Hi, I want us to do a corded rotary polisher for car paint, for body shops and detailers who compound, wax and finish all day. Plan on 100,000 a year. They already own 7 inch (178 mm) hook-and-loop bonnets and backing pads with a 5/8-11 thread, so we have to take both. Speed should go from 1,200 rpm or lower for spreading wax to at least 3,000 rpm, with 2 Nm at the pad at the top end. It should hold its speed when leaned on, and the user should be able to read what's set. Pads must come off without a spanner.

It runs on 120 V, 60 Hz, drawing no more than 12 A, through a plug with no earth pin. Keep it under 2.8 kg without the cord, 220 mm high and 560 mm long including whatever protects the cord, and nothing wider than the pad. It's held with two hands, and the front hand should be able to go either above the head or ahead of it. People press 150 N on the front hold, catch 150 N near the pad's edge, and snag the pad at 4 Nm. The forefinger shouldn't need more than 15 N to run it. It must also run with the finger off, but not latch from a brush of the thumb, and one squeeze must free it. The cord gets yanked, say 150 N.

Think 40 °C garages, lint and wet compound. No opening may pass a 12 mm test finger. We're a normal power-tool maker: moulding, die casting, machining, presswork and assembly here, and the usual suppliers for forgings, gears, sintering, heat treatment, extrusions, rubber, motors, electronics and plating.

**Design reasoning**

**What the work asks of the tool**

The pad load sizes the spindle. 150 N at the pad's 89 mm radius is 13.35 Nm of tilt. A 4 Nm snag must be held by both hands and carried by the gears. With no earth pin, the tool needs double insulation.

**Design decisions**

1. **Motor behind the spindle, in line with the rear grip.** An upright motor would avoid a right-angle drive. But the spindle's top is already 90 mm above the work, and a 155 mm rotor shaft on it makes about 245 mm, over the 220 mm limit. Lying down, the tool is 211 mm high and 502 mm long from pad edge to cord guard. The hands are about 240 mm apart, so 4 Nm takes only 17 N at each.

2. **A fast motor and one reduction.** The universal motor gives 0.38 Nm at 21,500 rpm. Driving the pad directly would take 6.1 times the torque. Its stator and armature weigh 0.96 kg, and six times that breaks the mass limit. Seven teeth on 43 give 3,500 rpm and 0.38 × 6.14 = 2.3 Nm before losses.

3. **A helical pinion on a face gear.** A spiral bevel pair must be set along both shafts. A helical pinion has the same section all along, so only the gear's height needs a shim. The pinion is hobbed on the rotor shaft. The gear's teeth open upward, so it can be pressed and sintered.

4. **A spindle held at both ends of the gear.** A 6200 ball bearing sits below and an HK0810 needle bearing above, 29.5 mm apart. The pad's tilt puts 13.35 / 0.0295 = 453 N on each. The weakest section is the 9.6 mm undercut at the bearing shoulder: 13,350 Nmm / 87 mm³ = 153 MPa, or about 275 MPa with its notch. The spindle is 16MnCr5, case hardened above its collar and ground.

5. **Metal housings only at the head.** The gear case and bearing cover are A380, because they hold press-fitted bearings and the handle's threads. The body is PA6-GF30, which keeps the mass down and insulates.

6. **A one-piece motor housing, a split grip.** Two full-length shells would put a seam through the rear bearing seat and the stator seat, with only 0.4 mm of air gap. One tubular moulding holds both and locates the gear case. The grip behind it is split, so that the switch, board and leads can be laid in.

7. **A loop for the front hand.** A side stick starts at the boss face, 38.6 mm out. With 90 mm for a hand it reaches 129 mm, past the pad's 89 mm radius. The loop is 139 mm wide overall. Pointing forward it leaves 38 mm between bar and nose; 16 mm shorter, it would leave 22 mm, barely a finger's thickness. Upright it leaves 54 mm between bar and bridge. Two M8 screws hold it, and tapered tongues fix it upright or pointing forward.

8. **A spindle lock in the roof of the case.** A sprung button pushes a 5.86 mm pin into one of three holes in the gear. At 4 Nm the pin takes 4 / 0.0135 = 296 N. Its clip groove, 4 mm across and 2.5 mm from the load, sees 118 MPa. At rest the pin clears the gear by 1.2 mm. The button stands 1.5 mm above the roof, so a palm laid there could push it that far. A rim cast round it therefore stands 1 mm higher still, and a fingertip reaches in to press it.

9. **A trigger that can hook itself on.** The trigger pivots at its rear, 42 mm from the 14 N switch plunger. A forefinger 47 mm from the pivot needs 14 × 42 / 47 = 12.5 N. The lock-on pin enters a window in the trigger only when that is squeezed. On release its head hooks behind the wall, and the next squeeze lets its spring withdraw it. That spring should start at about 3.6 N, to keep a light touch from latching it.

10. **Speed by triac, with feedback.** A plain dial would neither hold speed under load nor show it. A Hall sensor reads a magnet ring on the rotor, and the controller fires the triac earlier as the motor slows. Two keys set the speed and two digits show it. The board is at mains potential, so the silicone keypad and the glued window insulate it.

11. **Air in at the grip, out at the head.** The inlets lie about 80 mm behind the pad's edge, away from most lint and slurry. Air passes the heat sink, brushes and windings, then a baffle and a 60 mm fan. Inlet slots are about 3 mm wide and outlets under 5 mm.

12. **A pad that is stiff at the hub and soft at the rim.** A ribbed 164 mm plate carries a 178 mm foam cushion, so 7 mm of foam guards the paint. A blind steel insert gives about 15 mm of full 5/8-11 thread.

**Making it at 100,000 a year**

- Gear case and cover: die casting, then machined seats and threads. They are drawn with draft and about 0.4 mm of stock on the seats.
- Housing, shells, handle, bridge, trigger, fan, baffle and clamp: injection moulding, with even walls, cored bosses and ribs along the pull.
- Pad plate: moulded round its insert and fed at the centre.
- Spindle and rotor shaft: turned, milled or hobbed, hardened and ground, with reliefs beside the ground seats.
- Face gear: pressed, sintered and hardened.
- Lock pins: headed from wire. Shield: stamped. Heat sink: sawn from an extrusion.
- Cushion: foamed in a mould. Keypad and bearing sleeve: compression moulded. Cord guard: moulded in TPE.
- Bought: bearings, circlips, screws, armature, stator, brush gear, switch, triac, display, sensor, pad insert and cord.

**Order of assembly**

1. Press the 6200 bearing into the cover, fit its circlip and press in the spindle. Add shield, gauged shim, key, gear, washer and circlip.
2. Fit the needle bearing, front motor bearing, circlip and spindle lock to the gear case. Press in the balanced rotor, and clip it through the case's open underside.
3. Screw the stator into the housing and add the baffle. Slide in the rotor with the gear case, and screw that on.
4. Grease the gears and screw on the spindle unit. Fit the brush gear and speed sensor.
5. Lay the left shell on the housing with its lock-on fitted. Add trigger, switch, key panel with board and heat sink, cord guard and clamp.
6. Close the right shell with five screws and test.
7. Fit bridge and handle, tighten the M8 screws to 4 Nm, and screw on the pad.

**Check against the brief**

- Bonnets and thread: met, 178 mm pad and 5/8-11 spindle.
- Speed: the gearing gives 3,500 rpm at the top; the 1,000 rpm low setting and holding speed under load are to be tested with the firmware.
- Speed readable: met, but only while the trigger is squeezed, since the switch feeds the board. Reading it before the start needs a feed ahead of the switch: to be asked of the buyer.
- 2 Nm at the pad: to be tested; 2.3 Nm before gear losses.
- Supply: rated 10 A, within 12 A. Double insulation is to be tested.
- Mass: met, 2.4 kg of 2.8. Height: met, 211 mm of 220. Length: met, 502 mm, or 512 mm with the loop forward, of 560. Width: met, nothing passes the 178 mm pad.
- Front hold in two places: met above the head. Pointing forward it leaves 38 mm between bar and nose; the grip there is to be tested.
- 150 N on the hold: upright the bar holds, with 150 × 121 / 4 = 4,500 Nmm on about 1,100 mm³, or 4 MPa, against about 100 MPa for damp PA6-GF30; the feet are to be worked out. Pointing forward, the load makes 150 × 0.110 = 16.5 Nm about the bolts, which the tongues and bridge must hold: to be tested.
- 150 N at the pad's edge: the spindle holds, at 275 MPa against the 400 MPa or more that 16MnCr5 bears in rotating bending. At the front edge it asks 150 × 115.5 / 239 = 72 N of the rear hand; the plate and the grip's joint are to be tested.
- 4 Nm snag: to be tested. Local pressure on the teeth may reach about 1,270 MPa, and their life is unproven: it must be worked out, and may ask for denser steel or wider teeth.
- Trigger force: met, 12.5 N of 15. Running with the finger off, and release by one squeeze: met; hooked on, the plunger stays 2.6 mm in, and the switch makes at 1.8 mm. Resistance to a brush of the thumb: to be tested.
- Pad change without a spanner: met; with the lock pressed, 4 Nm takes 4 / 0.089 = 45 N at the pad's rim. The rim keeps flat things off the button, but a fingertip can still press the lock while the gear turns, and a pin that catches could let the pad spin off its thread. A palm leant on the rim and a press on a coasting gear are to be tested; if the pin catches, the lock needs a bar that holds it out until the gear stops.
- 12 mm finger: met, the widest air slot is under 5 mm.
- 150 N on the cord, 40 °C, lint and wet compound: to be tested.
- All-day use: to be tested for brush life and for heat at low speed.

Still open: the board has no mains suppression capacitor, so interference needs measuring, and one must be added if it is too high. At 108 V its supply gives about 4.2 mA against an estimated need of 4 mA, so the chip must idle between firings, and what the board then draws is to be measured at that voltage.

design.py (build123d, millimetres) builds the pieces and their assembly, and ends with product, the parts list, where each made piece names the folder of its shop programs. Part 1 of 3:

FILE: design.py
"""Corded rotary polisher, 120 V, 10 A, with a 7 inch backing pad."""

from bisect import bisect
from functools import cache
from math import acos, asin, atan, atan2, cos, degrees, hypot, pi, radians, sin, sqrt, tan

from build123d import *


# The pad is measured from the floor; all else from where the motor's axis crosses the spindle's.
AXIS_HEIGHT = 85.5
CUT, KEEP = Mode.SUBTRACT, Mode.INTERSECT
DRAFT, LEAST_DRAFT = 0.7, 0.55  # degrees, on ribs and bosses; on seats and in holes
LEAN = 0.03  # draft of the sculpted skins at their seams

# Backing pad
PAD_D, HOOK_D, HOOK_T = 178, 174, 1
PLATE_D, PLATE_Z, PLATE_T = 164, 13, 2
HUB_D, HUB_TOP, CONE_D, CONE_TOP = 31.5, 40, 51, 24
INSERT_AF, INSERT_Z, INSERT_L, INSERT_FLOOR = 24, 14, 23.5, 2
PLATE_BELLY, PLATE_RIBS, PLATE_RIB_T, PLATE_RIB_Z = 11, 24, 2.4, 6  # the plate thickens toward its hub, and is ribbed underneath
THREAD_D, THREAD_PITCH = 15.875, 2.309  # 5/8-11 UNC

# Spindle and its bearings
SPINDLE_TIP, COLLAR_Z, COLLAR_TOP, COLLAR_D = -68.5, INSERT_Z + INSERT_L - AXIS_HEIGHT, -40, 20
RELIEF_D, RELIEF_W, SHOULDER_D = 12.6, 3.5, 15
SEAT_D, JOURNAL_D, JOURNAL_Z, SPINDLE_TOP = 10.005, 7.99, -4.3, 5
UNDERCUT_D, UNDERCUT_R = 9.6, 0.8  # DIN 509 E at the bearing's shoulder
MAIN_Z, MAIN_D, MAIN_W = -33, 30, 9  # bearing 6200
NEEDLE_Z, NEEDLE_D, NEEDLE_W = -4, 12, 10  # needle bearing HK0810
KEY_Z, KEY_D, KEY_W, KEY_H, KEY_SEAT = -15, 10, 3, 3.7, 2.5  # Woodruff key DIN 6888 3 x 3.7
SHIELD_D, SHIELD_T, SHIELD_FLAT, SHIELD_DISH = 29, 0.5, 16.2, 1.8
SHIM = 0.3  # under the gear, 0.1 to 0.7, with the washer above to suit; gauged before the gear goes on, with the bearing pushed up against its circlip
CLIP_GROOVE, RING_GROOVE, RING_Z = 1.1, 1.3, MAIN_Z + MAIN_W - 0.05  # widths to DIN 471 and DIN 472
RING_FIT, CUP_FIT = 0.01, 0.035  # the bores in aluminium are this much under the ball bearings and the drawn cup

MODULE, PINION_TEETH, GEAR_TEETH, SHIFT, PRESSURE, HELIX = 0.8, 7, 43, 0.5, 20, 30
PINION_D, GEAR_FACE, GEAR_BORE, GEAR_RIM = 8.6, (18.8, 24.4), 9.99, (18.5, 24.6)  # radii of the teeth's ends and of the rim
BACKLASH, END_RELIEF = 0.2, 0.006  # at the outer end; the teeth are eased at both ends, and bear in the middle
GEAR_TIP, GEAR_ROOT, GEAR_WEB, GEAR_BACK = -2.9, -4.55, -7.5, -13
PITCH_R = MODULE * PINION_TEETH / 2 / cos(radians(HELIX))
TWIST, ACROSS = tan(radians(HELIX)) / PITCH_R, atan(tan(radians(PRESSURE)) / cos(radians(HELIX)))  # radians a mm; pressure angle across the shaft
GEAR_Z, GEAR_HUB_D = MAIN_Z + MAIN_W + SHIELD_T + SHIM, 17.6
CLIP_Z = GEAR_WEB + 1

# Spindle lock
LOCK_X, LOCK_TRAVEL, LOCK_D, LOCK_HOLES = 13.5, 3.6, 6, 3
LOCK_TIP, LOCK_GUIDE, LOCK_WELL, LOCK_HUB, LOCK_SEAT, LOCK_TOP = -6.3, -2.6, 5.5, 10, 13.2, 14.5
E_CLIP = (4, 0.75)  # the groove to DIN 6799: diameter and width
BUTTON_X, BUTTON_W, BUTTON_GRID, POCKET_FLOOR = (2.5, 21.5), 14, 3.2, 8
FENCE_H, FENCE_T = 2.5, 3.2  # the rim round the button: its height above the roof, 1 more than the button's, and its reach

# Gear case and bearing cover
CASE_BOTTOM, FLANGE_X, FLANGE_FRONT = -17, -43, -36
LOWER_PLAN, UPPER_PLAN = (31.3, 30.6, 28.3, 23), (26.8, 29.4, 27, 20)  # nose x, half-widths at flange and nose, radius
CROWN, ROOF_Z = Axis((0, 0, -40), (1, 0, 0)), 21  # the top is an arc about this axis
SPIGOT_D, SPIGOT_H, COVER_T, NECK_D, NECK_Z, NOTCHES = 51, 2.7, 4, 39, -41, 8
CASE_SCREWS, CASE_SEAT = 54, -38.5  # a square pattern, and the face under the heads
COVER_SCREWS, SUNK_HEAD_D = 40.5, 6.72  # a square pattern of countersunk M3
COVER_REAR, OUTLETS, OUTLET_W = -31.5, ((-29.5, 28), (-24, 36)), 4  # height and length of the lower air outlets
HOOD, HOOD_X, HOOD_Y, HOOD_TOP = Axis((0, 0, -10), (1, 0, 0)), -28, 17.5, 33.3  # the upper outlet is an arc about this axis, in a hood
HOOD_STEP, HOOD_SLOT_Z, HOOD_SLOT_ARC = (-22, 25.5), 29.3, 40
CASE_POCKETS = [(7, [(12, -14.4), (27.2, -14.4), (27.2, -5.8), (31.4, -5.8), (31.4, 5.8), (25.6, 5.8), (24.4, 10.4), (12, 10.4)]),
                (16, [(18.2, -14), (26.8, -14), (26.8, -5.6), (18.2, -5.6)]), (21, [(17, 5.4), (25, 5.4), (23.8, 10), (17, 10)]),
                (10.5, [(0, 14), (11, 14), (11, 22.8), (0, 24.3)])]  # depth and outline
STOCK = 0.4  # on machined seats

# Motor
PINION_X, PINION_END, RUN_OUT_D = -18.5, -24.6, 5.2  # a neck behind the teeth lets the hob run out
FRONT_X, FRONT_D, FRONT_W = -41, 26, 8  # bearing 629
REAR_X, REAR_D, REAR_W = -174, 22, 7  # bearing 627
SHAFT_D, FRONT_SEAT_D, REAR_SEAT_D, STEP_D, STEP_X, STOP_D = 12, 9.004, 7.004, 10, -161, 14
FAN_X, FAN_D, FAN_W, BLADES = -48, 60, 9, 24
FAN_KNURL, ARMATURE_X, HUB_BORE = (-52, -46), -60, 11.96  # fan and armature bear on the shaft's collar
BAFFLE_X, LIP_X = -60, -45
STACK_X, STACK_L, STATOR_D, BORE_D, AIR_GAP, COIL_L, STATOR_SCREW_Y = -72, 50, 60, 36, 0.4, 11, 25.5
COMMUTATOR_X, COMMUTATOR_D, MAGNET_X, MAGNET_D = -160, 27, -165, 24
BRUSH_X, BRUSH_BACK, HOLDER_SCREWS, SPRING_POST = -153, 25.5, ((19, -9), (17.5, 15.5)), (23.5, 8.5)
POST_D, STRIP_W, STRIP_T, SPIRAL_TURNS, SPIRAL_PITCH = 3, 4, 0.2, 3.5, 0.4  # the brush spring and its post
HOLDER_T, SENSOR_SCREW_Z, SLEEVE_D, SLEEVE_FLOAT = 1.9, 23.5, 26, 0.7

# Body, by rows: x, half-width, bottom, top, fullness (2 is an ellipse)
BODY = [(-346, 21.5, -12, 19.5, 2.7), (-336, 20.5, -16, 23, 2.7), (-324, 18.3, -12.5, 26, 2.4), (-312, 18, -11.5, 27, 2.4),
        (-285, 18, -11, 29.6, 2.4), (-245, 18.5, -11.5, 33, 2.4), (-225, 19.5, -12.5, 34.4, 2.5), (-212, 22.5, -18, 35.3, 2.6),
        (-197, 28, -29, 36.6, 2.7), (-180, 32, -34.5, 37, 2.8), (-162, 34, -35.7, 37.2, 2.9), (-147, 34.6, -35.7, 35.8, 3),
        (-139, 34.6, -35.7, 35.8, 3), (-70, 35.2, -36, 36, 3)]
COLLAR = (37.2, -37.7, 37.7, 3.5)
WALL, SEAM_X, NECK_X, BACK_X, FLARE_X = 2.8, -140, -143, -146, (-75, -65)
SWOOSHES = ([(-161, 40), (-157, 34), (-147, 29), (-123, 19.5), (-98, 12.5), (-69, 7)],
            [(-148, 40), (-143, 32.5), (-131, 26.5), (-111, 19), (-90, 13), (-69, 9)])
LABEL_FRAME = [(-123.5, 18.5), (-138, -14.5), (-108, -19), (-80, -19.5), (-70.5, 6.2), (-98, 10.8)]
LABEL_FIELD = [(-121.5, 16.3), (-132, -9.5), (-107, -13.3), (-82, -14), (-73.5, 5.3), (-98, 9.2)]

# Grip shells
LOUVRES = [((-216.5, 26.5), (-224, 7)), ((-205, 22.5), (-213, 0)), ((-190.5, 16), (-201.5, -12)),
           ((-173, 11.5), (-183.5, -16)), ((-154.5, 8.5), (-164, -18.5)), ((-141.5, 8), (-141.5, -20.5))]  # top and bottom of each step
LOUVRE_DEPTH, SLOT_W = 1.4, 3
SHELF_X, SHELF_Y, SHELF_Z, SHELF_T = (-212, -178), 8, 15.5, 1.5  # a shelf in each shell screens the board from the inlets
GROOVE, GROOVE_X, SADDLE_X, SADDLE = WALL + 2.4, NECK_X + 0.5, -167.8, (2.2, 20)  # the shells' two seats on the motor housing
NIP, NIP_X = 0.15, -222  # ahead of here each shell stands short of the seam, so that the front screws clamp the housing
GRIP_PANEL = [(-310.5, 45), (-307, 9.5), (-235.5, 11.5), (-242, 45)]
RIBS, RIB_PITCH, RIB_X, RIB_Z = 12, 5, -296.5, 16
SHELL_SCREWS, WELL_FLOOR = [(-323.5, 16.5), (-324.5, -3.5), (-230, 19), (-170, 28.5), (-172, -27)], 4.3
GUARD = [(-228.8, -6), (-227, -28.5), (-200, -27), (-200, -6)]
GUARD_W = 18
CORD = Plane((-344.5, 0, 7.8), x_dir=(0, 1, 0), z_dir=(-cos(radians(4.5)), 0, sin(radians(4.5))))
CORD_GUARD_L, CORD_D = 68, 7.8
GRIP_END = [(-331.5, 30), (-342.3, -3), (-341.5, -20)]
GRIP_END_INSIDE = [(-328.3, 30), (-336.8, 3.5), (-336.8, -4.5), (-339.3, -6), (-338.6, -20)]
CLAMP_X, CLAMP_Z, CLAMP_PITCH, CLAMP_Y, CLAMP_T = -311, 6, 15, -1.6, 4.4

# Trigger, switch and lock-on
PIVOT, SQUEEZE, TRIGGER_X, TRIGGER_W = (-297, -5.5), 5, (-301.5, -230.3), 15
TOE_X, TOE_Z, TOE_T, CATCH_D = -226, -5.5, 2.6, 7.1
SWITCH_AT, SWITCH_SIZE, PLUNGER_X, PLUNGER_Z = (-262.5, 11), (27, 15, 16), -255, -4
LATCH, LATCH_TRAVEL, LATCH_BOSS, LATCH_FLOOR, LATCH_HUB, LATCH_TOP = (-238, 3.5), 4.2, 9.2, 12.2, 20.5, 26.5
GATE_FLAT = 5.65  # from the button's axis to the flat that keeps its gate's scar off the well

# Key panel and circuit board
PANEL = [(-179.3, -16), (-179.3, 16), (-214, 12), (-214, -12)]
KEY_X, KEY_Y, KEYTOP_D, KEY_TOP = -201.5, 6.8, 8.2, 36.3
KEY_ROOM = 2.6  # under each key, for a PTS810 switch that is 2.5 high and makes after 0.15
WINDOW_X, WINDOW = -187.5, (11, 14)
LENS_Z, LENS_T, LEDGE_W, LEDGE_T = 33.4, 2, 1.5, 1.9  # the lens is set in from outside, onto a ledge
PANEL_Z, PANEL_FLANGE, PANEL_RIBS = 27.2, 1.6, [(-181.5, 14.8), (-197, 13.5)]  # the ribs stand clear of the solder joints
BOARD = [(-220.5, -13), (-199, -19.5), (-178.5, -21), (-178.5, 21), (-199, 19.5), (-220.5, 13)]
BOARD_TOP, BOARD_T, BOARD_SCREWS = 25, 1.6, [(-183.4, -11.5), (-183.4, 11.5), (-210, 0)]
TRIAC_X, TRIAC_Y, TRIAC_Z, LEG_PITCH = -188, -2.8, 5, 5
SINK_X, SINK_Z, SINK_T, SPINE_T, SINK_RIB_X = (-208, -182.5), (-19, 18), 2, 4.5, -193
FIN_Z, FIN_PITCH, FIN_T, FIN_Y, FINS = -12.5, 5, 1.3, (-12.5, 14.5), (3, 6)  # on the triac's side and on the other
LIVE_PAD, MOTOR_PAD, NEUTRAL_PAD, HEADER_Y = (-202, 16.3), (-192, -16.5), (-203, -16), 5.5
SENSOR_PADS, SENSOR_PLUG_Z, WIRE_HOLE, LEG_HOLE = [(x, 18) for x in (-191, -188, -185)], 18, 1.8, 1.2

# Loop handle, by rows from the foot: inner y and z, outer y and z, half-depth, fullness
HANDLE_X, BOSS_Y, FOOT_Y, FOOT_R, HANDLE_WALL = -26.5, 38.6, 43, 13.3, 2.5
ELBOW = [(FOOT_Y - 0.5, FOOT_R, FOOT_Y - 0.5, -FOOT_R, FOOT_R, 2), (47, 13.4, 50.5, -13, 13.3, 2), (49.5, 13.9, 59, -9.3, 13.2, 2.1),
         (50.8, 14.8, 65.5, -1, 13, 2.2), (51.4, 16, 68.8, 8.5, 12.7, 2.4), (51.5, 17.5, 69.5, 17.5, 12.5, 2.5)]
BOW = [(51.5, 88.5, 69.5, 88.5, 12.5, 2.5), (51.35, 90.1, 69.35, 94.5, 12.5, 2.45), (50.8, 92, 68.4, 101, 12.6, 2.4), (48.5, 95, 64, 113, 12.8, 2.3), (45, 97, 54.5, 122, 13, 2.2),
       (39.5, 98, 41, 125.5, 13.3, 2.2), (27, 97.5, 27, 124.8, 13.6, 2.2), (14, 96.6, 14, 123.6, 13.9, 2.2), (0, 96.2, 0, 123, 14, 2.2)]
HANDLE_SCREWS = [(-60.5, 27), (60.5, 27), (-53, 107), (53, 107), (0, 109.5)]
SOCKET_D, SOCKET_DEPTH, SOCKET_SLOT, HANDLE_HOLE_D = 6.6, 1.25, 0.8, 3.7  # in the rear shell, for the front one's spigots and the screws
MOUTH_D = 17.5
TONGUE_W, TONGUE_H, TONGUE_Z, TONGUE_TAPER = 4.8, 1.8, (-11, 12.5), 15
NOTCH_X, NOTCH_Z, NOTCH = -40, 35.2, (2.8, 26)  # in the flange, for the rib that keeps the bridge from turning
BRIDGE, BRIDGE_X = (41.2, -41.8, 41.8, 3.1), (-45, -24.5)


def row_at(x):
    """The body's row at x, on a curve that never overshoots the rows."""
    k = min(max(bisect([r[0] for r in BODY], x) - 1, 0), len(BODY) - 2)

    def slope(j, i):
        p, q = ((BODY[n + 1][i] - BODY[n][i]) / (BODY[n + 1][0] - BODY[n][0]) for n in (max(j - 1, 0), min(j, len(BODY) - 2)))
        return 2 * p * q / (p + q) if p * q > 0 else 0

    a, b = BODY[k:k + 2]
    h, t = b[0] - a[0], (x - a[0]) / (b[0] - a[0])
    return [a[i] + t * t * (3 - 2 * t) * (b[i] - a[i]) + h * t * (1 - t) * ((1 - t) * slope(k, i) - t * slope(k + 1, i)) for i in range(1, 5)]


def arch(a, b, bulge, n):
    """Half a rounded section from a to b, leaning in from that seam."""
    mid, half, points = (a + b) / 2, (a - b) / 2, []
    for k in range(13):
        c, s = cos(k * pi / 12), abs(sin(k * pi / 12))
        r = (abs(c) ** n + s ** n) ** (-1 / n)
        points.append(mid + half * (c * r * (1 - LEAN * s * r)) + bulge * (s * r))
    return Edge.make_spline(points, [(bulge * way - half * LEAN) * (pi / 12) for way in (1, -1)], parameters=list(range(13)), scale=False)


def section(x, half, bottom, top, n, inset=0, seam=None):
    """The outline across X; with a seam, only its right half, from y = seam."""
    a, b = Vector(x, seam or 0, top - inset), Vector(x, seam or 0, bottom + inset)
    bulge = Vector(0, half - inset + (seam or 0), 0)
    return Wire([arch(a, b, -bulge, n), arch(a, b, bulge, n) if seam is None else Edge.make_line(b, a)])


@cache
def hull(start, end, inset=0, seam=None):
    """The body between two values of x."""
    steps = max(round((end - start) / 4), 3)
    return Solid.make_loft([section(x, *row_at(x), inset, seam) for x in (start + (end - start) * k / steps for k in range(steps + 1))])


def tube(*rows):
    """A ruled body through rows of (x, outline, inset)."""
    return Solid.make_loft([section(x, *outline, inset) for x, outline, inset in rows], ruled=True)


def rounded(points, radius):
    """A face with rounded corners."""
    with BuildSketch() as s:
        with BuildLine():
            FilletPolyline(*points, radius=radius, close=True)
        make_face()
    face = s.face()
    return face if face.normal_at().Z > 0 else -face


def turned(profile):
    """A profile of (radius, z), revolved about Z."""
    with BuildPart() as p:
        with BuildSketch(Plane.XZ):
            Polygon(*profile)
        revolve(axis=Axis.Z)
    return p.part


def ring(bore, outside, length, z=0):
    return turned([(bore / 2, z), (outside / 2, z), (outside / 2, z + length), (bore / 2, z + length)])


def pilot(d, depth):
    """A cored hole for a tapping screw, down from z = 0; d is its size halfway."""
    lean = depth / 2 * tan(radians(LEAST_DRAFT))
    return turned([(0, 0), (d / 2 + lean, 0), (d / 2 - lean, -depth), (0, -depth)])


def span(half):
    """All between two seats at y = -half and half, which lean outward from the plane x = 0."""
    wide = half + 30 * tan(radians(LEAST_DRAFT))
    with BuildPart() as p:
        with BuildSketch():
            Polygon((0, -half), (30, -wide), (30, wide), (0, half), (-30, wide), (-30, -wide))
        extrude(amount=30, both=True)
    return p.part


def sunk(face, skin):
    """What a side-view outline takes off the right side, down to an inset skin."""
    with BuildPart() as p:
        with BuildSketch(Plane.XZ.offset(-0.5)):
            add(face)
        extrude(amount=42)
        add(skin, mode=CUT)
    return p.part


def swoosh(points):
    with BuildSketch() as s:
        with BuildLine():
            Spline(*points)
            Polyline(points[-1], (points[-1][0], 45), (points[0][0], 45), points[0])
        make_face()
    return s.face()


def swung(x, z, angle):
    """A point of the trigger, squeezed by so many degrees."""
    return Vector(PIVOT) + (Vector(x, z) - Vector(PIVOT)).rotate(Axis.Z, angle)


def plate_ribs():
    """Ribs under the plate, in the foam: they rise from the hub's cone to the rim."""
    with BuildPart() as rib:
        with BuildSketch(Plane.XY.offset(PLATE_Z + 0.5)):
            with Locations((CONE_D / 2 - 2, 0)):
                Rectangle(PLATE_D / 2 - CONE_D / 2 - 2, PLATE_RIB_T + 0.2, align=(Align.MIN, Align.CENTER))
        extrude(amount=PLATE_RIB_Z - PLATE_Z - 0.5, taper=1)
        add(turned([(0, PLATE_RIB_Z), (CONE_D / 2 + 10, PLATE_RIB_Z), (PLATE_D / 2 - 5, PLATE_Z + 0.2), (PLATE_D / 2 - 5, HUB_TOP), (0, HUB_TOP)]), mode=KEEP)
    return [place * rib.part for place in PolarLocations(0, PLATE_RIBS)]


def make_pad_plate():
    r, top, cone = PLATE_D / 2, PLATE_Z + PLATE_T, CONE_D / 2
    with BuildPart() as pockets:
        add(turned([(2.2, PLATE_RIB_Z), (cone - 2.8, PLATE_RIB_Z), (cone - 3.1, 12.4), (17.2, 17.4), (15.9, 17.4), (15.7, PLATE_BELLY), (2.4, PLATE_BELLY)]))
        with BuildSketch(Plane.XY.offset(PLATE_RIB_Z)):
            with PolarLocations(cone - 8, PLATE_RIBS // 2):
                Rectangle(14, PLATE_RIB_T - 0.2)
        extrude(amount=13, taper=-DRAFT, mode=CUT)
    with BuildPart() as p:
        add(turned([(0, PLATE_RIB_Z), (cone - 0.2, PLATE_RIB_Z), (cone, PLATE_BELLY), (r, PLATE_Z), (r - 0.05, top - 0.7), (r - 0.8, top), (cone, top),
                    (HUB_D / 2 + 0.1, CONE_TOP), (HUB_D / 2 - 0.1, HUB_TOP), (COLLAR_D / 2 + 0.5, HUB_TOP), (COLLAR_D / 2 + 0.4, INSERT_Z + INSERT_L), (0, INSERT_Z + INSERT_L)]))
        add(plate_ribs())
        add(pockets.part, mode=CUT)
        with BuildSketch(Plane.XY.offset(INSERT_Z)):
            RegularPolygon(INSERT_AF / 2, 6, major_radius=False)
        extrude(amount=INSERT_L, mode=CUT)
    return p.part


def make_pad_insert():
    with BuildPart() as p:
        with BuildSketch(Plane.XY.offset(INSERT_Z)):
            RegularPolygon(INSERT_AF / 2, 6, major_radius=False)
        extrude(amount=INSERT_L)
        with Locations((0, 0, INSERT_Z + INSERT_L)):
            Hole(THREAD_D / 2, INSERT_L - INSERT_FLOOR)
    return p.part


def make_pad_cushion():
    with BuildPart() as p:
        add(turned([(0, HOOK_T), (PAD_D / 2 - 0.4, HOOK_T), (PAD_D / 2, HOOK_T + 1), (PLATE_D / 2, PLATE_Z), (CONE_D / 2, PLATE_BELLY),
                    (CONE_D / 2 - 0.2, PLATE_RIB_Z), (0, PLATE_RIB_Z)]))
        add(plate_ribs(), mode=CUT)
    return p.part


def make_hook_face():
    with BuildPart() as p:
        with BuildSketch():
            Circle(HOOK_D / 2)
        extrude(amount=HOOK_T)
    return p.part


def spindle_profile(stock=0):
    """Radius and z from the threaded tip up; stock is left on what is ground."""
    thread, seat, journal = THREAD_D / 2, SEAT_D / 2 + stock, JOURNAL_D / 2 + stock
    return [(thread - 1.7, SPINDLE_TIP), (thread, SPINDLE_TIP + 1.7), (thread, COLLAR_Z - RELIEF_W), (RELIEF_D / 2, COLLAR_Z - RELIEF_W),
            (RELIEF_D / 2, COLLAR_Z), (COLLAR_D / 2, COLLAR_Z), (COLLAR_D / 2, COLLAR_TOP), (SHOULDER_D / 2, COLLAR_TOP + 2.5),
            (SHOULDER_D / 2, MAIN_Z), (UNDERCUT_D / 2, MAIN_Z), (UNDERCUT_D / 2, MAIN_Z + 1.2), (seat, MAIN_Z + 2), (seat, CLIP_Z), (4.8, CLIP_Z),
            (4.8, CLIP_Z + CLIP_GROOVE), (seat, CLIP_Z + CLIP_GROOVE), (seat, JOURNAL_Z - 0.4), (seat - 0.25, JOURNAL_Z), (journal, JOURNAL_Z),
            (journal, SPINDLE_TOP - 0.5 - stock), (JOURNAL_D / 2 - 0.5, SPINDLE_TOP)]


KEY_PLANE = Plane((0, 5 - KEY_SEAT + KEY_D / 2, KEY_Z), x_dir=(0, 1, 0), z_dir=(1, 0, 0))

def make_spindle():
    with BuildPart() as p:
        add(turned([(0, SPINDLE_TIP), *spindle_profile(), (0, SPINDLE_TOP)]))
        fillet(p.edges().filter_by(GeomType.CIRCLE).filter_by_position(Axis.Z, MAIN_Z - 0.1, MAIN_Z + 0.1).sort_by(SortBy.RADIUS)[0], UNDERCUT_R)
        with BuildSketch(KEY_PLANE):
            Circle(KEY_D / 2)
        extrude(amount=KEY_W / 2, both=True, mode=CUT)
    return p.part

def make_key():
    with BuildPart() as p:
        with BuildSketch(KEY_PLANE):
            Circle(KEY_D / 2)
            with Locations((KEY_H, 0)):
                Rectangle(KEY_D, KEY_D, mode=CUT)
        extrude(amount=KEY_W / 2, both=True)
    return p.part


def make_shield():
    r, h, t = SHIELD_FLAT / 2, SHIELD_DISH, SHIELD_T
    return turned([(5.1, 0), (r, 0), (r + h, h), (SHIELD_D / 2, h), (SHIELD_D / 2, h + t), (r + h, h + t), (r, t), (5.1, t)])


def involute(angle):
    return tan(angle) - angle


def half_tooth(r):
    """Half the angle of a pinion tooth at radius r."""
    angle = acos(min(PITCH_R * cos(ACROSS) / r, 1))
    return (pi / 2 + 2 * SHIFT * tan(radians(PRESSURE))) / PINION_TEETH + involute(ACROSS) - involute(angle)


def gear_flank(radius, z, side):
    """The angle round the gear out to which one side of a pinion tooth sweeps, at that radius and height."""
    def swept(y):
        turn = atan2(y, -z) - side * half_tooth(hypot(y, z)) + TWIST * (sqrt(radius ** 2 - y ** 2) + PINION_END)
        return side * (asin(y / radius) - turn * PINION_TEETH / GEAR_TEETH)

    reach = sqrt(max(PINION_D ** 2 / 4 - z ** 2, 0))
    return side * max(swept(reach * k / 200) for k in range(-200, 201))


def gear_tooth():
    toe, heel = GEAR_FACE
    with BuildPart() as p:
        for z in (GEAR_TIP, -3.1, -3.3, -3.5, -3.7, -3.9, -4.1, GEAR_ROOT):
            level, draft = max(z, -PINION_D / 2 + 0.1), 0.1 * (z - GEAR_ROOT)
            with BuildSketch(Plane.XY.offset(z)):
                with BuildLine():
                    flanks = []
                    for side, start in ((1, 0), (-1, 2 * pi / GEAR_TEETH)):
                        radii = [toe + draft + (heel - toe - 2 * draft) * k / 8 for k in range(9)]
                        eased = [(BACKLASH / 2 + END_RELIEF * (k in (0, 8))) / heel for k in range(9)]
                        angles = [start + gear_flank(r, level, side) + side * play for r, play in zip(radii, eased)]
                        flanks.append(Spline(*[(-r * cos(a), r * sin(a)) for r, a in zip(radii, angles)]))
                    for end in (0, 1):
                        Line(flanks[0] @ end, flanks[1] @ end)
                make_face()
        loft(ruled=True)
    return p.part


def make_gear():
    (inner, outer), hub, bore, tooth = GEAR_RIM, GEAR_HUB_D / 2, GEAR_BORE / 2, gear_tooth()
    with BuildPart() as p:
        add(turned([(bore, GEAR_Z), (hub - 1.2, GEAR_Z), (hub - 0.3, GEAR_Z + 1.2), (hub, GEAR_Z + 1.2), (hub, GEAR_BACK), (outer, GEAR_BACK), (outer, GEAR_ROOT),
                    (inner, GEAR_ROOT), (inner, GEAR_WEB), (bore, GEAR_WEB)]))
        with Locations(Plane.XY.offset(GEAR_WEB)), PolarLocations(LOCK_X, LOCK_HOLES):
            Hole(LOCK_D / 2 + 0.3)
        with Locations((0, 3.7, GEAR_Z)):
            Box(KEY_W, 5.4, -2 * GEAR_Z, mode=CUT)
        with PolarLocations(0, GEAR_TEETH):
            add(tooth)
    return p.part


def shaft_profile(stock=0):
    """Radius and place along the rotor shaft, from the rear; stock is left on what is ground."""
    rear, body, front, clip = REAR_SEAT_D / 2 + stock, SHAFT_D / 2 + stock, FRONT_SEAT_D / 2 + stock, FRONT_X + FRONT_W
    shoulder, relief = REAR_X + REAR_W, ARMATURE_X - CLIP_GROOVE
    return [(REAR_SEAT_D / 2 - 0.5, REAR_X), (rear, REAR_X + 0.5 + stock), (rear, shoulder - CLIP_GROOVE), (3.3, shoulder - CLIP_GROOVE), (3.3, shoulder),
            (STEP_D / 2, shoulder), (STEP_D / 2, STEP_X), (5.6, STEP_X), (body, STEP_X + 1 + 2.5 * stock), (body, relief), (5.8, relief), (5.8, ARMATURE_X),
            (STOP_D / 2, ARMATURE_X), (STOP_D / 2, FAN_X - FAN_W), (SHAFT_D / 2, FAN_X - FAN_W), (SHAFT_D / 2, FRONT_X),
            (4.3, FRONT_X), (4.3, FRONT_X + CLIP_GROOVE), (front, FRONT_X + CLIP_GROOVE),
            (front, clip), (4.3, clip), (4.3, clip + CLIP_GROOVE), (front, clip + CLIP_GROOVE), (front, clip + 2 - 2 * stock),
            (RUN_OUT_D / 2, PINION_END - 2.7), (RUN_OUT_D / 2, PINION_END), (PINION_D / 2, PINION_END), (PINION_D / 2, PINION_X)]


def make_rotor_shaft():
    root, base, length = PITCH_R + MODULE * (SHIFT - 1.25), PITCH_R * cos(ACROSS), PINION_X - PINION_END
    flank = [Vector(r, 0).rotate(Axis.Z, degrees(half_tooth(r))) for r in (base, 3.05, 3.2, 3.45, 3.7, 4, PINION_D / 2)]
    with BuildSketch() as tooth:
        with BuildLine():
            Spline(*flank)
            Polyline((0, 0), flank[0])
            mirror(about=Plane.XZ)
            ThreePointArc(flank[-1], (PINION_D / 2, 0), (flank[-1].X, -flank[-1].Y))
        make_face()
    with BuildSketch(Plane.XY.offset(PINION_END)) as teeth:
        Circle(root)
        with PolarLocations(0, PINION_TEETH):
            add(tooth.sketch)
    with BuildPart() as p:
        add(turned([(0, REAR_X), *shaft_profile()[:-2], (0, PINION_END)]))
        add(Solid.extrude_linear_with_rotation(teeth.sketch.face(), (0, 0, PINION_END), (0, 0, length), degrees(TWIST * length)))
    return p.part


def make_fan():
    with BuildPart() as p:
        add(turned([(HUB_BORE / 2, FAN_KNURL[1]), (8.5, FAN_KNURL[1]), (8.6, FAN_X), (FAN_D / 2, FAN_X), (FAN_D / 2, FAN_X - 1.8), (8.6, FAN_X - 1.8),
                    (8.45, FAN_X - FAN_W), (6.15, FAN_X - FAN_W), (HUB_BORE / 2, FAN_KNURL[0])]))
        with BuildSketch(Plane.XY.offset(FAN_X - 1.8)):
            with PolarLocations(FAN_D / 2 - 7.3, BLADES):
                Rectangle(14, 1.3)
        extrude(amount=1.8 - FAN_W, taper=1)
    return p.part


def make_armature():
    r, back, bar = BORE_D / 2 - AIR_GAP, STACK_X - STACK_L, COMMUTATOR_D / 2
    with BuildPart() as p:
        add(turned([(HUB_BORE / 2, COMMUTATOR_X), (bar, COMMUTATOR_X), (bar, BACK_X + 1), (bar + 0.8, BACK_X + 1), (bar + 0.8, NECK_X), (10, NECK_X + 2),
                    (10, back - 14), (r - 1.5, back - 8), (r - 1.5, back), (r, back), (r, STACK_X), (r - 1.5, STACK_X), (r - 1.5, STACK_X + 7),
                    (10, ARMATURE_X), (HUB_BORE / 2, ARMATURE_X)]))
        with Locations((0, 0, STACK_X - STACK_L / 2)), PolarLocations(r, 12):
            Box(2, 2, STACK_L, mode=CUT)
        with Locations(Rot(0, 0, 15)), Locations((r, 0, STACK_X - 7), (r, 0, back + 7)):  # balancing cuts, in two planes
            Box(2, 3, 8, mode=CUT)
    return p.part


def make_stator():
    with BuildSketch() as poles:
        Polygon((0, 0), (30, -36), (30, 36))
        mirror(about=Plane.YZ)
        Circle(STATOR_D / 2 - 3.5, mode=KEEP)
        Circle(BORE_D / 2, mode=CUT)
    with BuildPart() as p:
        with BuildSketch(Plane.XY.offset(STACK_X)):
            Circle(STATOR_D / 2)
            Circle(STATOR_D / 2 - 5.5, mode=CUT)
            add(poles.sketch)
            with GridLocations(0, 2 * STATOR_SCREW_Y, 1, 2):
                Circle(4.2)
                Circle(2.15, mode=CUT)
        extrude(amount=-STACK_L)
        with BuildSketch(Plane.XY.offset(STACK_X + COIL_L)):  # ends of the two field coils
            add(poles.sketch)
            Circle(BORE_D / 2 + 1.5, mode=CUT)
        extrude(amount=-STACK_L - 2 * COIL_L)
    return p.part


def corner_posts(grow=0):
    """The four corners of the collar that take the case screws."""
    with BuildSketch() as s:
        with GridLocations(CASE_SCREWS + 8, CASE_SCREWS + 8, 2, 2):
            RectangleRounded(16 + 2 * grow, 16 + 2 * grow, 4 + grow)
    return s.sketch


def make_baffle():
    with BuildPart() as p:
        add(tube((BAFFLE_X, COLLAR, WALL + 0.6), (BAFFLE_X + 1.8, COLLAR, WALL + 0.6)))
        with BuildSketch(Plane.YZ.offset(BAFFLE_X)):
            Circle(21)
            add(corner_posts(0.5))
        extrude(amount=1.8, mode=CUT)
        with BuildSketch(Plane.YZ.offset(BAFFLE_X)):  # skirts that stand on the stator
            for angle in (50, 230):
                SlotArc(Edge.make_circle(28.6, start_angle=angle, end_angle=angle + 80), 1.8)
        extrude(amount=STACK_X - BAFFLE_X, taper=DRAFT)
        with BuildSketch(Plane.YZ.offset(BAFFLE_X + 1.8)):  # posts that the gear case holds down
            with GridLocations(64.6, 0, 2, 1):
                Rectangle(2, 14)
        extrude(amount=LIP_X - BAFFLE_X - 1.8, taper=DRAFT)
    return p.part


def make_sleeve():
    r, front = REAR_D / 2 - 0.2, REAR_X + REAR_W  # the rubber is squeezed between bearing and pocket
    return turned([(9.5, REAR_X - 1.5), (SLEEVE_D / 2 - 0.6, REAR_X - 1.5), (SLEEVE_D / 2 + 0.1, REAR_X), (SLEEVE_D / 2 + 0.2, CAGE_X), (r, CAGE_X),
                   (r - 0.4, front + 0.4), (r - 0.4, front), (r, front), (r, REAR_X), (9.5, REAR_X)])


def make_brush_holder():
    with BuildPart() as p:
        with BuildSketch(Plane.YZ.offset(BACK_X)):
            add(rounded([(14.6, -13), (28, -13), (28, 13), (21, 19), (14.6, 19)], 2))
            with Locations(*HOLDER_SCREWS):
                Circle(1.6, mode=CUT)
        extrude(amount=-HOLDER_T)
        with Locations((BRUSH_X - 0.3, 19.6, 0)):
            Box(11.4, 10, 7.6)
        with Locations((BRUSH_X, 20, 0)):
            Box(10.2, 20, 6.2, mode=CUT)
        with Locations((BRUSH_X, 23, 3.5)):  # slot for the spring's tail
            Box(STRIP_W + 0.6, 9, 2, mode=CUT)
        with BuildSketch(Plane.YZ.offset(BACK_X)):
            with Locations(SPRING_POST):
                Circle(POST_D / 2)
        extrude(amount=-10)
        with Locations((BRUSH_X - 1, *SPRING_POST)):  # the spring's inner end is wedged in this slit
            Box(STRIP_W + 2, POST_D, STRIP_T - 0.04, mode=CUT)
    return p.part


def make_brush():
    with BuildPart() as p:
        with BuildSketch(Plane.YZ.offset(BRUSH_X)):
            with Locations((BRUSH_BACK - 8, 0)):
                Rectangle(16, 6)
            Circle(COMMUTATOR_D / 2, mode=CUT)
        extrude(amount=5, both=True)
    return p.part


def make_brush_spring():
    """A soft spiral, sprung open by 135 degrees, that follows the brush as it wears; its tail is drawn 0.3 into the brush that it presses."""
    y, z = SPRING_POST
    inner, step = (POST_D + STRIP_T) / 2, SPIRAL_PITCH / 2
    with BuildPart() as p:
        with BuildSketch(Plane.YZ.offset(BRUSH_X)):
            with BuildLine():
                Line((y + 1, z), (y - inner, z))
                for k in range(round(2 * SPIRAL_TURNS)):
                    coil = CenterArc((y + step * (k % 2 == 0), z), inner + step * (k + 1), 180 * (k + 1), -180)
                tail = coil @ 1
                Polyline(tail, (tail.X, 2.5), (BRUSH_BACK - 0.3 + STRIP_T / 2, 0), (tail.X, -2))
                offset(amount=STRIP_T / 2, side=Side.BOTH)
            make_face()
        extrude(amount=STRIP_W / 2, both=True)
    return p.part


def make_sensor():
    with BuildPart() as p:
        with BuildSketch(Plane.XZ):
            Polygon((BACK_X, 17.5), (BACK_X, 27.5), (BACK_X - HOLDER_T, 27.5), (BACK_X - HOLDER_T, 20), (MAGNET_X, 20), (MAGNET_X, MAGNET_D / 2 + 1.5),
                    (COMMUTATOR_X - 1, MAGNET_D / 2 + 1.5), (COMMUTATOR_X - 1, 17.5))
        extrude(amount=4.5, both=True)
        with Locations(Plane.YZ.offset(BACK_X)), Locations((0, SENSOR_SCREW_Z)):
            Hole(1.6, HOLDER_T)
        with Locations((MAGNET_X - 3, 0, SENSOR_PLUG_Z)):  # the plug of the board's three leads
            Box(6, 6, 3.5)
    return p.part


BACK_SCREWS = [(side * y, side * z) for side in (1, -1) for y, z in HOLDER_SCREWS] + [(0, SENSOR_SCREW_Z)]
CAGE_X, CAGE_R = REAR_X + REAR_W + 1, 15.6


def cage_ring():
    return Plane.YZ * turned([(0, CAGE_X), (CAGE_R, CAGE_X), (CAGE_R - 0.2, REAR_X - 4), (0, REAR_X - 4)])


def groove_wedge():
    """All ahead of the groove's rear flank: it opens toward both sides, and wedges the grip against the housing's shoulder."""
    lean = 40 * tan(radians(LEAST_DRAFT))
    return upright(Face(Wire.make_polygon([(GROOVE_X, 0), (GROOVE_X - lean, -40), (SEAM_X + 2, -40), (SEAM_X + 2, 40), (GROOVE_X - lean, 40)])), -40, 40)


def make_motor_housing():
    back, bore, neck, floor = row_at(SEAM_X), (32.2, -32.2, 32.2, 2.55), (27, -28, 28, 2.7), REAR_X - 1.5 - SLEEVE_FLOAT
    with BuildPart() as collar_room:
        add(tube((FLARE_X[0] - 1, row_at(FLARE_X[0]), 4), (FLARE_X[1] + 1, COLLAR, WALL + 0.3), (FLANGE_X, COLLAR, WALL)))
        with BuildSketch(Plane.YZ.offset(FLANGE_X)):
            add(corner_posts())
        extrude(amount=-35, taper=-LEAST_DRAFT, mode=CUT)
    with BuildPart() as room:
        add(tube((NECK_X, neck, 0.1), (SEAM_X + 1, neck, 0), (SEAM_X + 4, bore, 0.95), (FLANGE_X, bore, 0)))
        add(collar_room.part)
        with BuildSketch(Plane.YZ.offset(STACK_X - 8)):  # ribs that centre the stator
            with PolarLocations(STATOR_D / 2 + 4.9, 4, start_angle=45):
                Rectangle(10, 1.6)
        extrude(amount=NECK_X - STACK_X + 8, taper=-LEAST_DRAFT, mode=CUT)
        add(Plane.YZ * ring(0, STATOR_D + 0.1, STACK_L, STACK_X - STACK_L))
        with BuildSketch(Plane.YZ.offset(STACK_X - STACK_L)):  # seats for the stator and its screws
            with GridLocations(2 * STATOR_SCREW_Y, 0, 2, 1):
                Circle(4)
            with GridLocations(2 * STATOR_SCREW_Y + 12, 0, 2, 1):
                Rectangle(8, 2.4)
        extrude(amount=NECK_X - STACK_X + STACK_L, taper=-DRAFT, mode=CUT)
        with BuildSketch(Plane.YZ.offset(NECK_X)):
            with Locations(*BACK_SCREWS):
                Circle(3.1)
        extrude(amount=6, taper=LEAST_DRAFT, mode=CUT)
    with BuildPart() as cage:  # four fins carry the rear bearing
        with BuildSketch(Plane.YZ.offset(BACK_X)):
            with GridLocations(15, 0, 2, 1):
                Rectangle(3.2, 64)
        extrude(amount=REAR_X - 4 - BACK_X, taper=DRAFT)
        add(Plane.YZ * turned([(0, BACK_X), (29.5, BACK_X), (21, CAGE_X), (CAGE_R - 0.3, REAR_X - 4), (0, REAR_X - 4)]), mode=KEEP)
        add(cage_ring())
    with BuildPart() as p:
        add(hull(SEAM_X, FLARE_X[1] - 1))
        recesses = [(swoosh(SWOOSHES[0]), 0.5), (swoosh(SWOOSHES[1]), 1), (rounded(LABEL_FRAME, (1, 5, 150, 5, 1, 150)), 0.5), (rounded(LABEL_FIELD, (2, 2, 150, 2, 2, 150)), 1.1)]
        for face, depth in recesses:
            recess = sunk(face, hull(-165, -64, depth, 1))
            add([recess, recess.mirror(Plane.XZ)], mode=CUT)
        add(tube((FLARE_X[0], row_at(FLARE_X[0]), 1.6), (FLARE_X[1], COLLAR, 0.2), (FLANGE_X, COLLAR, 0)))
        add(tube((NECK_X, back, GROOVE), (SEAM_X, back, GROOVE)))  # the groove that the grip shells close on
        add(tube((BACK_X, back, WALL + 0.25), (GROOVE_X + 0.5, back, WALL + 0.25)) - groove_wedge())
        add(cage.part)
        add(room.part, mode=CUT)
        add(Plane.YZ * turned([(0, NECK_X), (17, NECK_X), (16.6, CAGE_X), (SLEEVE_D / 2 + 0.07, CAGE_X), (SLEEVE_D / 2 - 0.03, floor), (0, floor)]), mode=CUT)
        with BuildSketch(Plane.YZ.offset(BACK_X)):  # ways for air and leads
            with Locations((-14.5, 20.5), (14.5, -20.5), (0, -23)):
                RectangleRounded(8, 7, 2)
        extrude(amount=NECK_X - BACK_X, mode=CUT)
        add([Plane((BACK_X, y, z), z_dir=(-1, 0, 0)) * pilot(2.4, 9) for y, z in BACK_SCREWS], mode=CUT)
        with Locations(Plane.YZ.offset(STACK_X - STACK_L)), GridLocations(2 * STATOR_SCREW_Y, 0, 2, 1):
            add(pilot(3.3, 22.5), mode=CUT)
        with Locations(Plane.YZ.offset(FLANGE_X)), GridLocations(CASE_SCREWS, CASE_SCREWS, 2, 2):
            add(pilot(3.25, 25), mode=CUT)
    return p.part


def head_plan(nose, rear_half, nose_half, radius, rear=FLANGE_X + 0.5, rear_radius=1):
    return rounded([(rear, -rear_half), (nose, -nose_half), (nose, nose_half), (rear, rear_half)], (rear_radius, radius, radius, rear_radius))


def roof(drop=0):
    """All that lies under the crowned, scooped top of the head, lowered by drop."""
    with BuildPart() as p:
        with BuildSketch(Plane.XZ):
            with BuildLine():
                Polyline((10, 15), (35, 11.8), (35, -25), (FLANGE_X, -25), (FLANGE_X, ROOF_Z + 5), (FLANGE_FRONT + 2, ROOF_Z + 5))
                RadiusArc((FLANGE_FRONT + 2, ROOF_Z + 5), (-23, ROOF_Z), -16)
                Line((-23, ROOF_Z), (-2, ROOF_Z))
                ThreePointArc((-2, ROOF_Z), (3.5, 17), (10, 15))
            make_face()
        revolve(axis=CROWN, revolution_arc=160)
    return Pos(-max(drop, 0) / 2, 0, -drop) * p.part.rotate(CROWN, -80)


def button_plan(grow):
    (back, front), half = BUTTON_X, BUTTON_W / 2 + grow
    return rounded([(back - grow, -half), (front + grow, -half), (front + grow, half), (back - grow, half)], (2 + grow, 6.5 + grow, 6.5 + grow, 2 + grow))


@cache
def gear_room():
    r = SPIGOT_D / 2 - STOCK
    with BuildPart() as p:
        add(turned([(0, CASE_BOTTOM - STOCK), (r + 0.2, CASE_BOTTOM - STOCK), (r - 0.1, 0), (23, 3), (19.5, ROOF_Z), (0, ROOF_Z)]))
        with BuildSketch(Plane.XY.offset(CASE_BOTTOM - STOCK)):  # bay for the pinion
            with Locations((COVER_REAR + 13, 0)):
                RectangleRounded(20, 31, 5)
        extrude(amount=38, taper=4)
        with BuildSketch(Plane.XY.offset(CASE_BOTTOM - STOCK)):  # cores out the corners
            with Locations((-12.6, 22), (-12.6, -22)):
                Circle(4.6)
        extrude(amount=20, taper=2)
        add(roof(3.5), mode=KEEP)
        with BuildSketch(Plane.XY.offset(POCKET_FLOOR - 4)):
            add(button_plan(2.5))
        extrude(amount=15, taper=-2, mode=CUT)
        add(turned([(0, NEEDLE_Z), (8.6, NEEDLE_Z), (9.4, ROOF_Z), (0, ROOF_Z)]), mode=CUT)
        with Locations((LOCK_X, 0)):
            add(turned([(0, LOCK_GUIDE), (4.7, LOCK_GUIDE), (6.3, LOCK_GUIDE + 1), (7.6, 10), (0, 10)]), mode=CUT)
    return p.part


def lower_pins():
    """Cores for the needle bearing's seat."""
    top = NEEDLE_Z + NEEDLE_W
    return [turned([(0, NEEDLE_Z), (5.7, NEEDLE_Z), (5.2, top), (0, top)]), Pos(-2.3, 0) * turned([(0, top), (2.8, top), (2.3, 16), (0, 16)])]


def side_pins():
    """Cores for the handle bolts."""
    lead = turned([(0, BOSS_Y), (3.25, BOSS_Y), (2.8, BOSS_Y - 16), (0, BOSS_Y - 16)])
    return [Pos(HANDLE_X, 0, 0) * Rot(turn, 0, 0) * lead for turn in (-90, 90)]

@cache
def case_rear_cores():
    """What the rear slide forms: the flange's hollow, bearing seat, air outlets and screw holes."""
    seat, shoulder = FRONT_D / 2 - STOCK, FRONT_X + FRONT_W - STOCK
    with BuildPart() as p:
        add(tube((LIP_X, COLLAR, WALL + 2.2), (FLANGE_FRONT - 3.5, COLLAR, WALL + 2.5)))
        with BuildSketch(Plane.YZ.offset(LIP_X)):
            add(corner_posts(2.2))
            Circle(16.4)
        extrude(amount=6, taper=-3, mode=CUT)
        add(Plane.YZ * turned([(0, LIP_X), (seat + 0.15, LIP_X), (seat - 0.25, shoulder), (11, shoulder), (10.5, -20), (0, -20)]))
        with BuildSketch(Plane.YZ.offset(FLANGE_FRONT - 4)):
            for z, length in OUTLETS:
                with Locations((0, z)):
                    SlotOverall(length, OUTLET_W)
        extrude(amount=4, taper=3)
        with BuildSketch(Plane.YZ.offset(FLANGE_FRONT - 4)):
            with BuildLine(mode=Mode.PRIVATE):
                arc = CenterArc((0, HOOD.position.Z), HOOD_SLOT_Z - HOOD.position.Z, 90 - HOOD_SLOT_ARC / 2, HOOD_SLOT_ARC)
            SlotArc(arc, OUTLET_W + 0.6)
        extrude(amount=HOOD_X - FLANGE_FRONT + 4.5, taper=2)
        with BuildSketch(Plane.YZ.offset(FLANGE_X)):
            with GridLocations(CASE_SCREWS, CASE_SCREWS, 2, 2):
                Circle(2.4)
        extrude(amount=CASE_SEAT - FLANGE_X + 0.1, taper=2.5)
        for depth, outline in CASE_POCKETS:
            with BuildSketch(Plane.YZ.offset(FLANGE_FRONT - 4)):
                Polygon(*outline)
                mirror(about=Plane.YZ)
                Circle(16.8, mode=CUT)
            extrude(amount=depth, taper=2)
        add(gear_room(), mode=CUT)
    return p.part

@cache
def case_casting():
    """The gear case as it leaves the die."""
    with BuildPart() as upper:
        with BuildSketch():
            add(head_plan(*UPPER_PLAN))
        extrude(amount=ROOF_Z + 6, taper=13)
        add(roof(), mode=KEEP)
        fillet([e for e in upper.edges() if e.center().Z > 8 and e.center().X > FLANGE_FRONT + 5 and e.bounding_box().min.Z > 8 and e.center().Y ** 2 + (e.center().X > 15) > 0.5], 1.2)
        with BuildSketch(Plane.XY.offset(13)):  # scallops that let a driver reach the upper screws
            Polygon((-40, 15), (-26, 16), (-16, 24), (-16, 32), (-40, 32))
            mirror(about=Plane.XZ)
        extrude(amount=14, taper=-5, mode=CUT)
    with BuildPart() as arrow:
        with BuildSketch(Plane.XY.offset(ROOF_Z - 3)):
            Polygon((-6.2, 9.5), (-6.2, -4), (-7.4, -4), (-5.2, -10), (-3, -4), (-4.2, -4), (-4.2, 9.5))
        extrude(amount=4)
        add(roof(-0.5), mode=KEEP)
    with BuildPart() as fence:  # guards the lock button; at the rear it runs into the roof
        front, half, corner = BUTTON_X[1] + FENCE_T, BUTTON_W / 2 + FENCE_T, 6.5 + FENCE_T
        with BuildSketch(Plane.XY.offset(POCKET_FLOOR)):
            add(rounded([(-4, -half), (front, -half), (front, half), (-4, half)], (2, corner, corner, 2)))
        extrude(amount=ROOF_Z - 1.5 - POCKET_FLOOR, taper=3)
        add(roof(-FENCE_H), mode=KEEP)
    with BuildPart() as hood:
        step_x, step_z = HOOD_STEP
        with BuildSketch(Plane.XZ):
            add(rounded([(FLANGE_FRONT - 2, 15), (step_x + 0.5, 15), (step_x, step_z), (HOOD_X, step_z), (HOOD_X - 0.3, HOOD_TOP), (FLANGE_FRONT - 2, HOOD_TOP)],
                        (0.5, 0.5, 3.5, 1, 0.6, 0.5)))
        add(revolve(axis=HOOD, revolution_arc=80, mode=Mode.PRIVATE).rotate(HOOD, -40))
        with BuildSketch(Plane.XY.offset(12)):
            with Locations((FLANGE_X, 0)):
                RectangleRounded(2 * (step_x + 2 - FLANGE_X), 2 * HOOD_Y + 2, 5)
        extrude(amount=23, taper=3, mode=KEEP)
    with BuildPart() as flange:
        add(tube((FLANGE_X, COLLAR, 0), (FLANGE_FRONT + 1, COLLAR, 0)))
        with BuildSketch(Plane.XZ):
            Polygon((FLANGE_X, -40), (FLANGE_FRONT - 0.7, -40), (FLANGE_FRONT, 0), (FLANGE_FRONT - 0.7, 40), (FLANGE_X, 40))
        extrude(amount=40, both=True, mode=KEEP)
        for z in (1, -1):  # seats for the screw heads
            with BuildSketch(Plane((CASE_SEAT, 0, z * CASE_SCREWS / 2), x_dir=(0, 1, 0), z_dir=(1, 0, z * tan(radians(DRAFT))))):
                for y in (1, -1):
                    add(rounded([(y * 22.3, z * -5), (y * 45, z * -5), (y * 45, z * 18), (y * 21.5, z * 18)], 4))
            extrude(amount=4, mode=CUT)
    with BuildPart() as lip:  # centres the case in the motor housing
        add(tube((LIP_X, COLLAR, WALL + 0.15), (FLANGE_X, COLLAR, WALL + 0.15)))
        with BuildSketch(Plane.YZ.offset(LIP_X)):
            add(corner_posts(0.3))
        extrude(amount=FLANGE_X - LIP_X, mode=CUT)
    with BuildPart() as p:
        with BuildSketch():
            add(head_plan(*LOWER_PLAN))
        extrude(amount=CASE_BOTTOM - STOCK, taper=1.5)
        with BuildSketch():  # the ledge
            add(head_plan(*LOWER_PLAN))
        extrude(amount=1, taper=40)
        add([upper.part, arrow.part, fence.part, hood.part, flange.part, lip.part])
        with BuildSketch(Plane.XZ):  # bosses for the handle
            with Locations((HANDLE_X, 0)):
                Circle(9)
                Rectangle(HANDLE_X - FLANGE_FRONT + 1, 18, align=(Align.MAX, Align.CENTER))
        extrude(amount=BOSS_Y, both=True)
        add(Plane.YZ * ring(0, 34, FLANGE_X - LIP_X, LIP_X))
        add(case_rear_cores(), mode=CUT)
        add([gear_room(), *lower_pins(), *side_pins()], mode=CUT)
        with BuildSketch(Plane.XY.offset(NOTCH_Z)):
            with Locations((NOTCH_X, 0)):
                RectangleRounded(*NOTCH, 0.6)
        extrude(amount=3, taper=-2, mode=CUT)
        with BuildSketch(Plane.XY.offset(POCKET_FLOOR)):
            add(button_plan(0.3))
        extrude(amount=14, taper=-2, mode=CUT)
        with BuildSketch(Plane.XY.offset(LOCK_WELL)):
            with Locations((LOCK_X, 0)):
                Circle(5.2)
        extrude(amount=POCKET_FLOOR - LOCK_WELL, taper=-2, mode=CUT)
    return p.part


def drilled(d, depth, point=None):
    """A blind hole down from z = 0; a tapped one goes on at its core size to the drill's point."""
    core, end = point or (d, depth)
    return turned([(0, 0), (d / 2, 0), (d / 2, -depth), *([(core / 2, -depth), (core / 2, -end)] if point else []), (0, -end - core * 0.18)])


M3_HOLE, M8_HOLE = (3, 7.5, (2.5, 9)), (8, 14, (6.8, 16.5))  # thread and its depth; core drill and its depth


def make_gear_case():
    with BuildPart() as p:
        add(case_casting())
        with BuildSketch(Plane.XY.offset(CASE_BOTTOM)):
            with Locations((FLANGE_FRONT + 3, 0)):
                Rectangle(70, 70, align=(Align.MIN, Align.CENTER))
        extrude(amount=-1, mode=CUT)
        add(ring(0, SPIGOT_D, SPIGOT_H + 0.5, CASE_BOTTOM), mode=CUT)
        add(ring(0, NEEDLE_D - CUP_FIT, NEEDLE_W + 0.5, NEEDLE_Z), mode=CUT)
        with Locations((LOCK_X, 0, LOCK_WELL)):
            Hole(LOCK_D / 2, LOCK_WELL - LOCK_GUIDE)
        with Locations(Plane.XY.offset(CASE_BOTTOM).reverse()), GridLocations(COVER_SCREWS, COVER_SCREWS, 2, 2):
            add(drilled(*M3_HOLE), mode=CUT)
        for side in (1, -1):
            add(Plane((HANDLE_X, side * BOSS_Y, 0), z_dir=(0, side, 0)) * drilled(*M8_HOLE), mode=CUT)
        add(Plane.YZ * ring(0, FRONT_D - RING_FIT, FRONT_X + FRONT_W - LIP_X, LIP_X), mode=CUT)
        add(Plane.YZ * ring(0, 27.2, RING_GROOVE, FRONT_X - RING_GROOVE), mode=CUT)
    return p.part


@cache
def cover_casting():
    """The bearing cover as it leaves the die."""
    seat, under = MAIN_D / 2 - STOCK, CASE_BOTTOM - COVER_T
    nose, rear_half, nose_half, radius = LOWER_PLAN
    with BuildPart() as p:
        with BuildSketch(Plane.XY.offset(CASE_BOTTOM + STOCK)):
            add(head_plan(nose - 0.4, rear_half - 0.9, nose_half - 0.4, radius - 0.4, COVER_REAR, 14))
        extrude(amount=-COVER_T - STOCK, taper=2)
        add(turned([(0, NECK_Z), (NECK_D / 2 - 1, NECK_Z), (NECK_D / 2 - 0.2, NECK_Z + 0.8), (NECK_D / 2 + 0.3, under - 1), (NECK_D / 2 + 1.3, under), (0, under)]))
        add(turned([(22, CASE_BOTTOM), (SPIGOT_D / 2 + STOCK + 0.1, CASE_BOTTOM), (SPIGOT_D / 2 + STOCK - 0.1, CASE_BOTTOM + SPIGOT_H), (22.5, CASE_BOTTOM + SPIGOT_H)]))
        add(turned([(0, NECK_Z), (13.3, NECK_Z), (13, MAIN_Z + STOCK), (seat - 0.3, MAIN_Z + STOCK), (seat + 0.2, CASE_BOTTOM + STOCK), (0, CASE_BOTTOM + STOCK)]), mode=CUT)
        with BuildSketch(Plane.XY.offset(NECK_Z)):
            with PolarLocations(NECK_D / 2, NOTCHES):
                Rectangle(5, 3.6)
        extrude(amount=1.6, taper=5, mode=CUT)
        with GridLocations(COVER_SCREWS, COVER_SCREWS, 2, 2):
            head = SUNK_HEAD_D / 2
            add(turned([(0, under), (head, under), (1.8, under + head - 1.8), (1.7, CASE_BOTTOM + STOCK), (0, CASE_BOTTOM + STOCK)]), mode=CUT)
    return p.part


def make_bearing_cover():
    with BuildPart() as p:
        add(cover_casting())
        add(ring(SPIGOT_D - 0.04, 80, SPIGOT_H, CASE_BOTTOM), mode=CUT)
        add(ring(0, MAIN_D - RING_FIT, 20, MAIN_Z), mode=CUT)
        add(ring(0, 31.4, RING_GROOVE, RING_Z), mode=CUT)
    return p.part


def lock_pin_profile():
    r = LOCK_D / 2 - 0.07
    return [(0, LOCK_TIP), (r - 0.4, LOCK_TIP), (r, LOCK_TIP + 0.4), (r, LOCK_HUB), (2.04, LOCK_HUB), (2.04, LOCK_TOP - 0.3), (1.8, LOCK_TOP), (0, LOCK_TOP)]


def make_lock_pin():
    with BuildPart() as p:
        add(turned(lock_pin_profile()))
        add(ring(E_CLIP[0], LOCK_D, -E_CLIP[1], LOCK_GUIDE), mode=CUT)
    return p.part
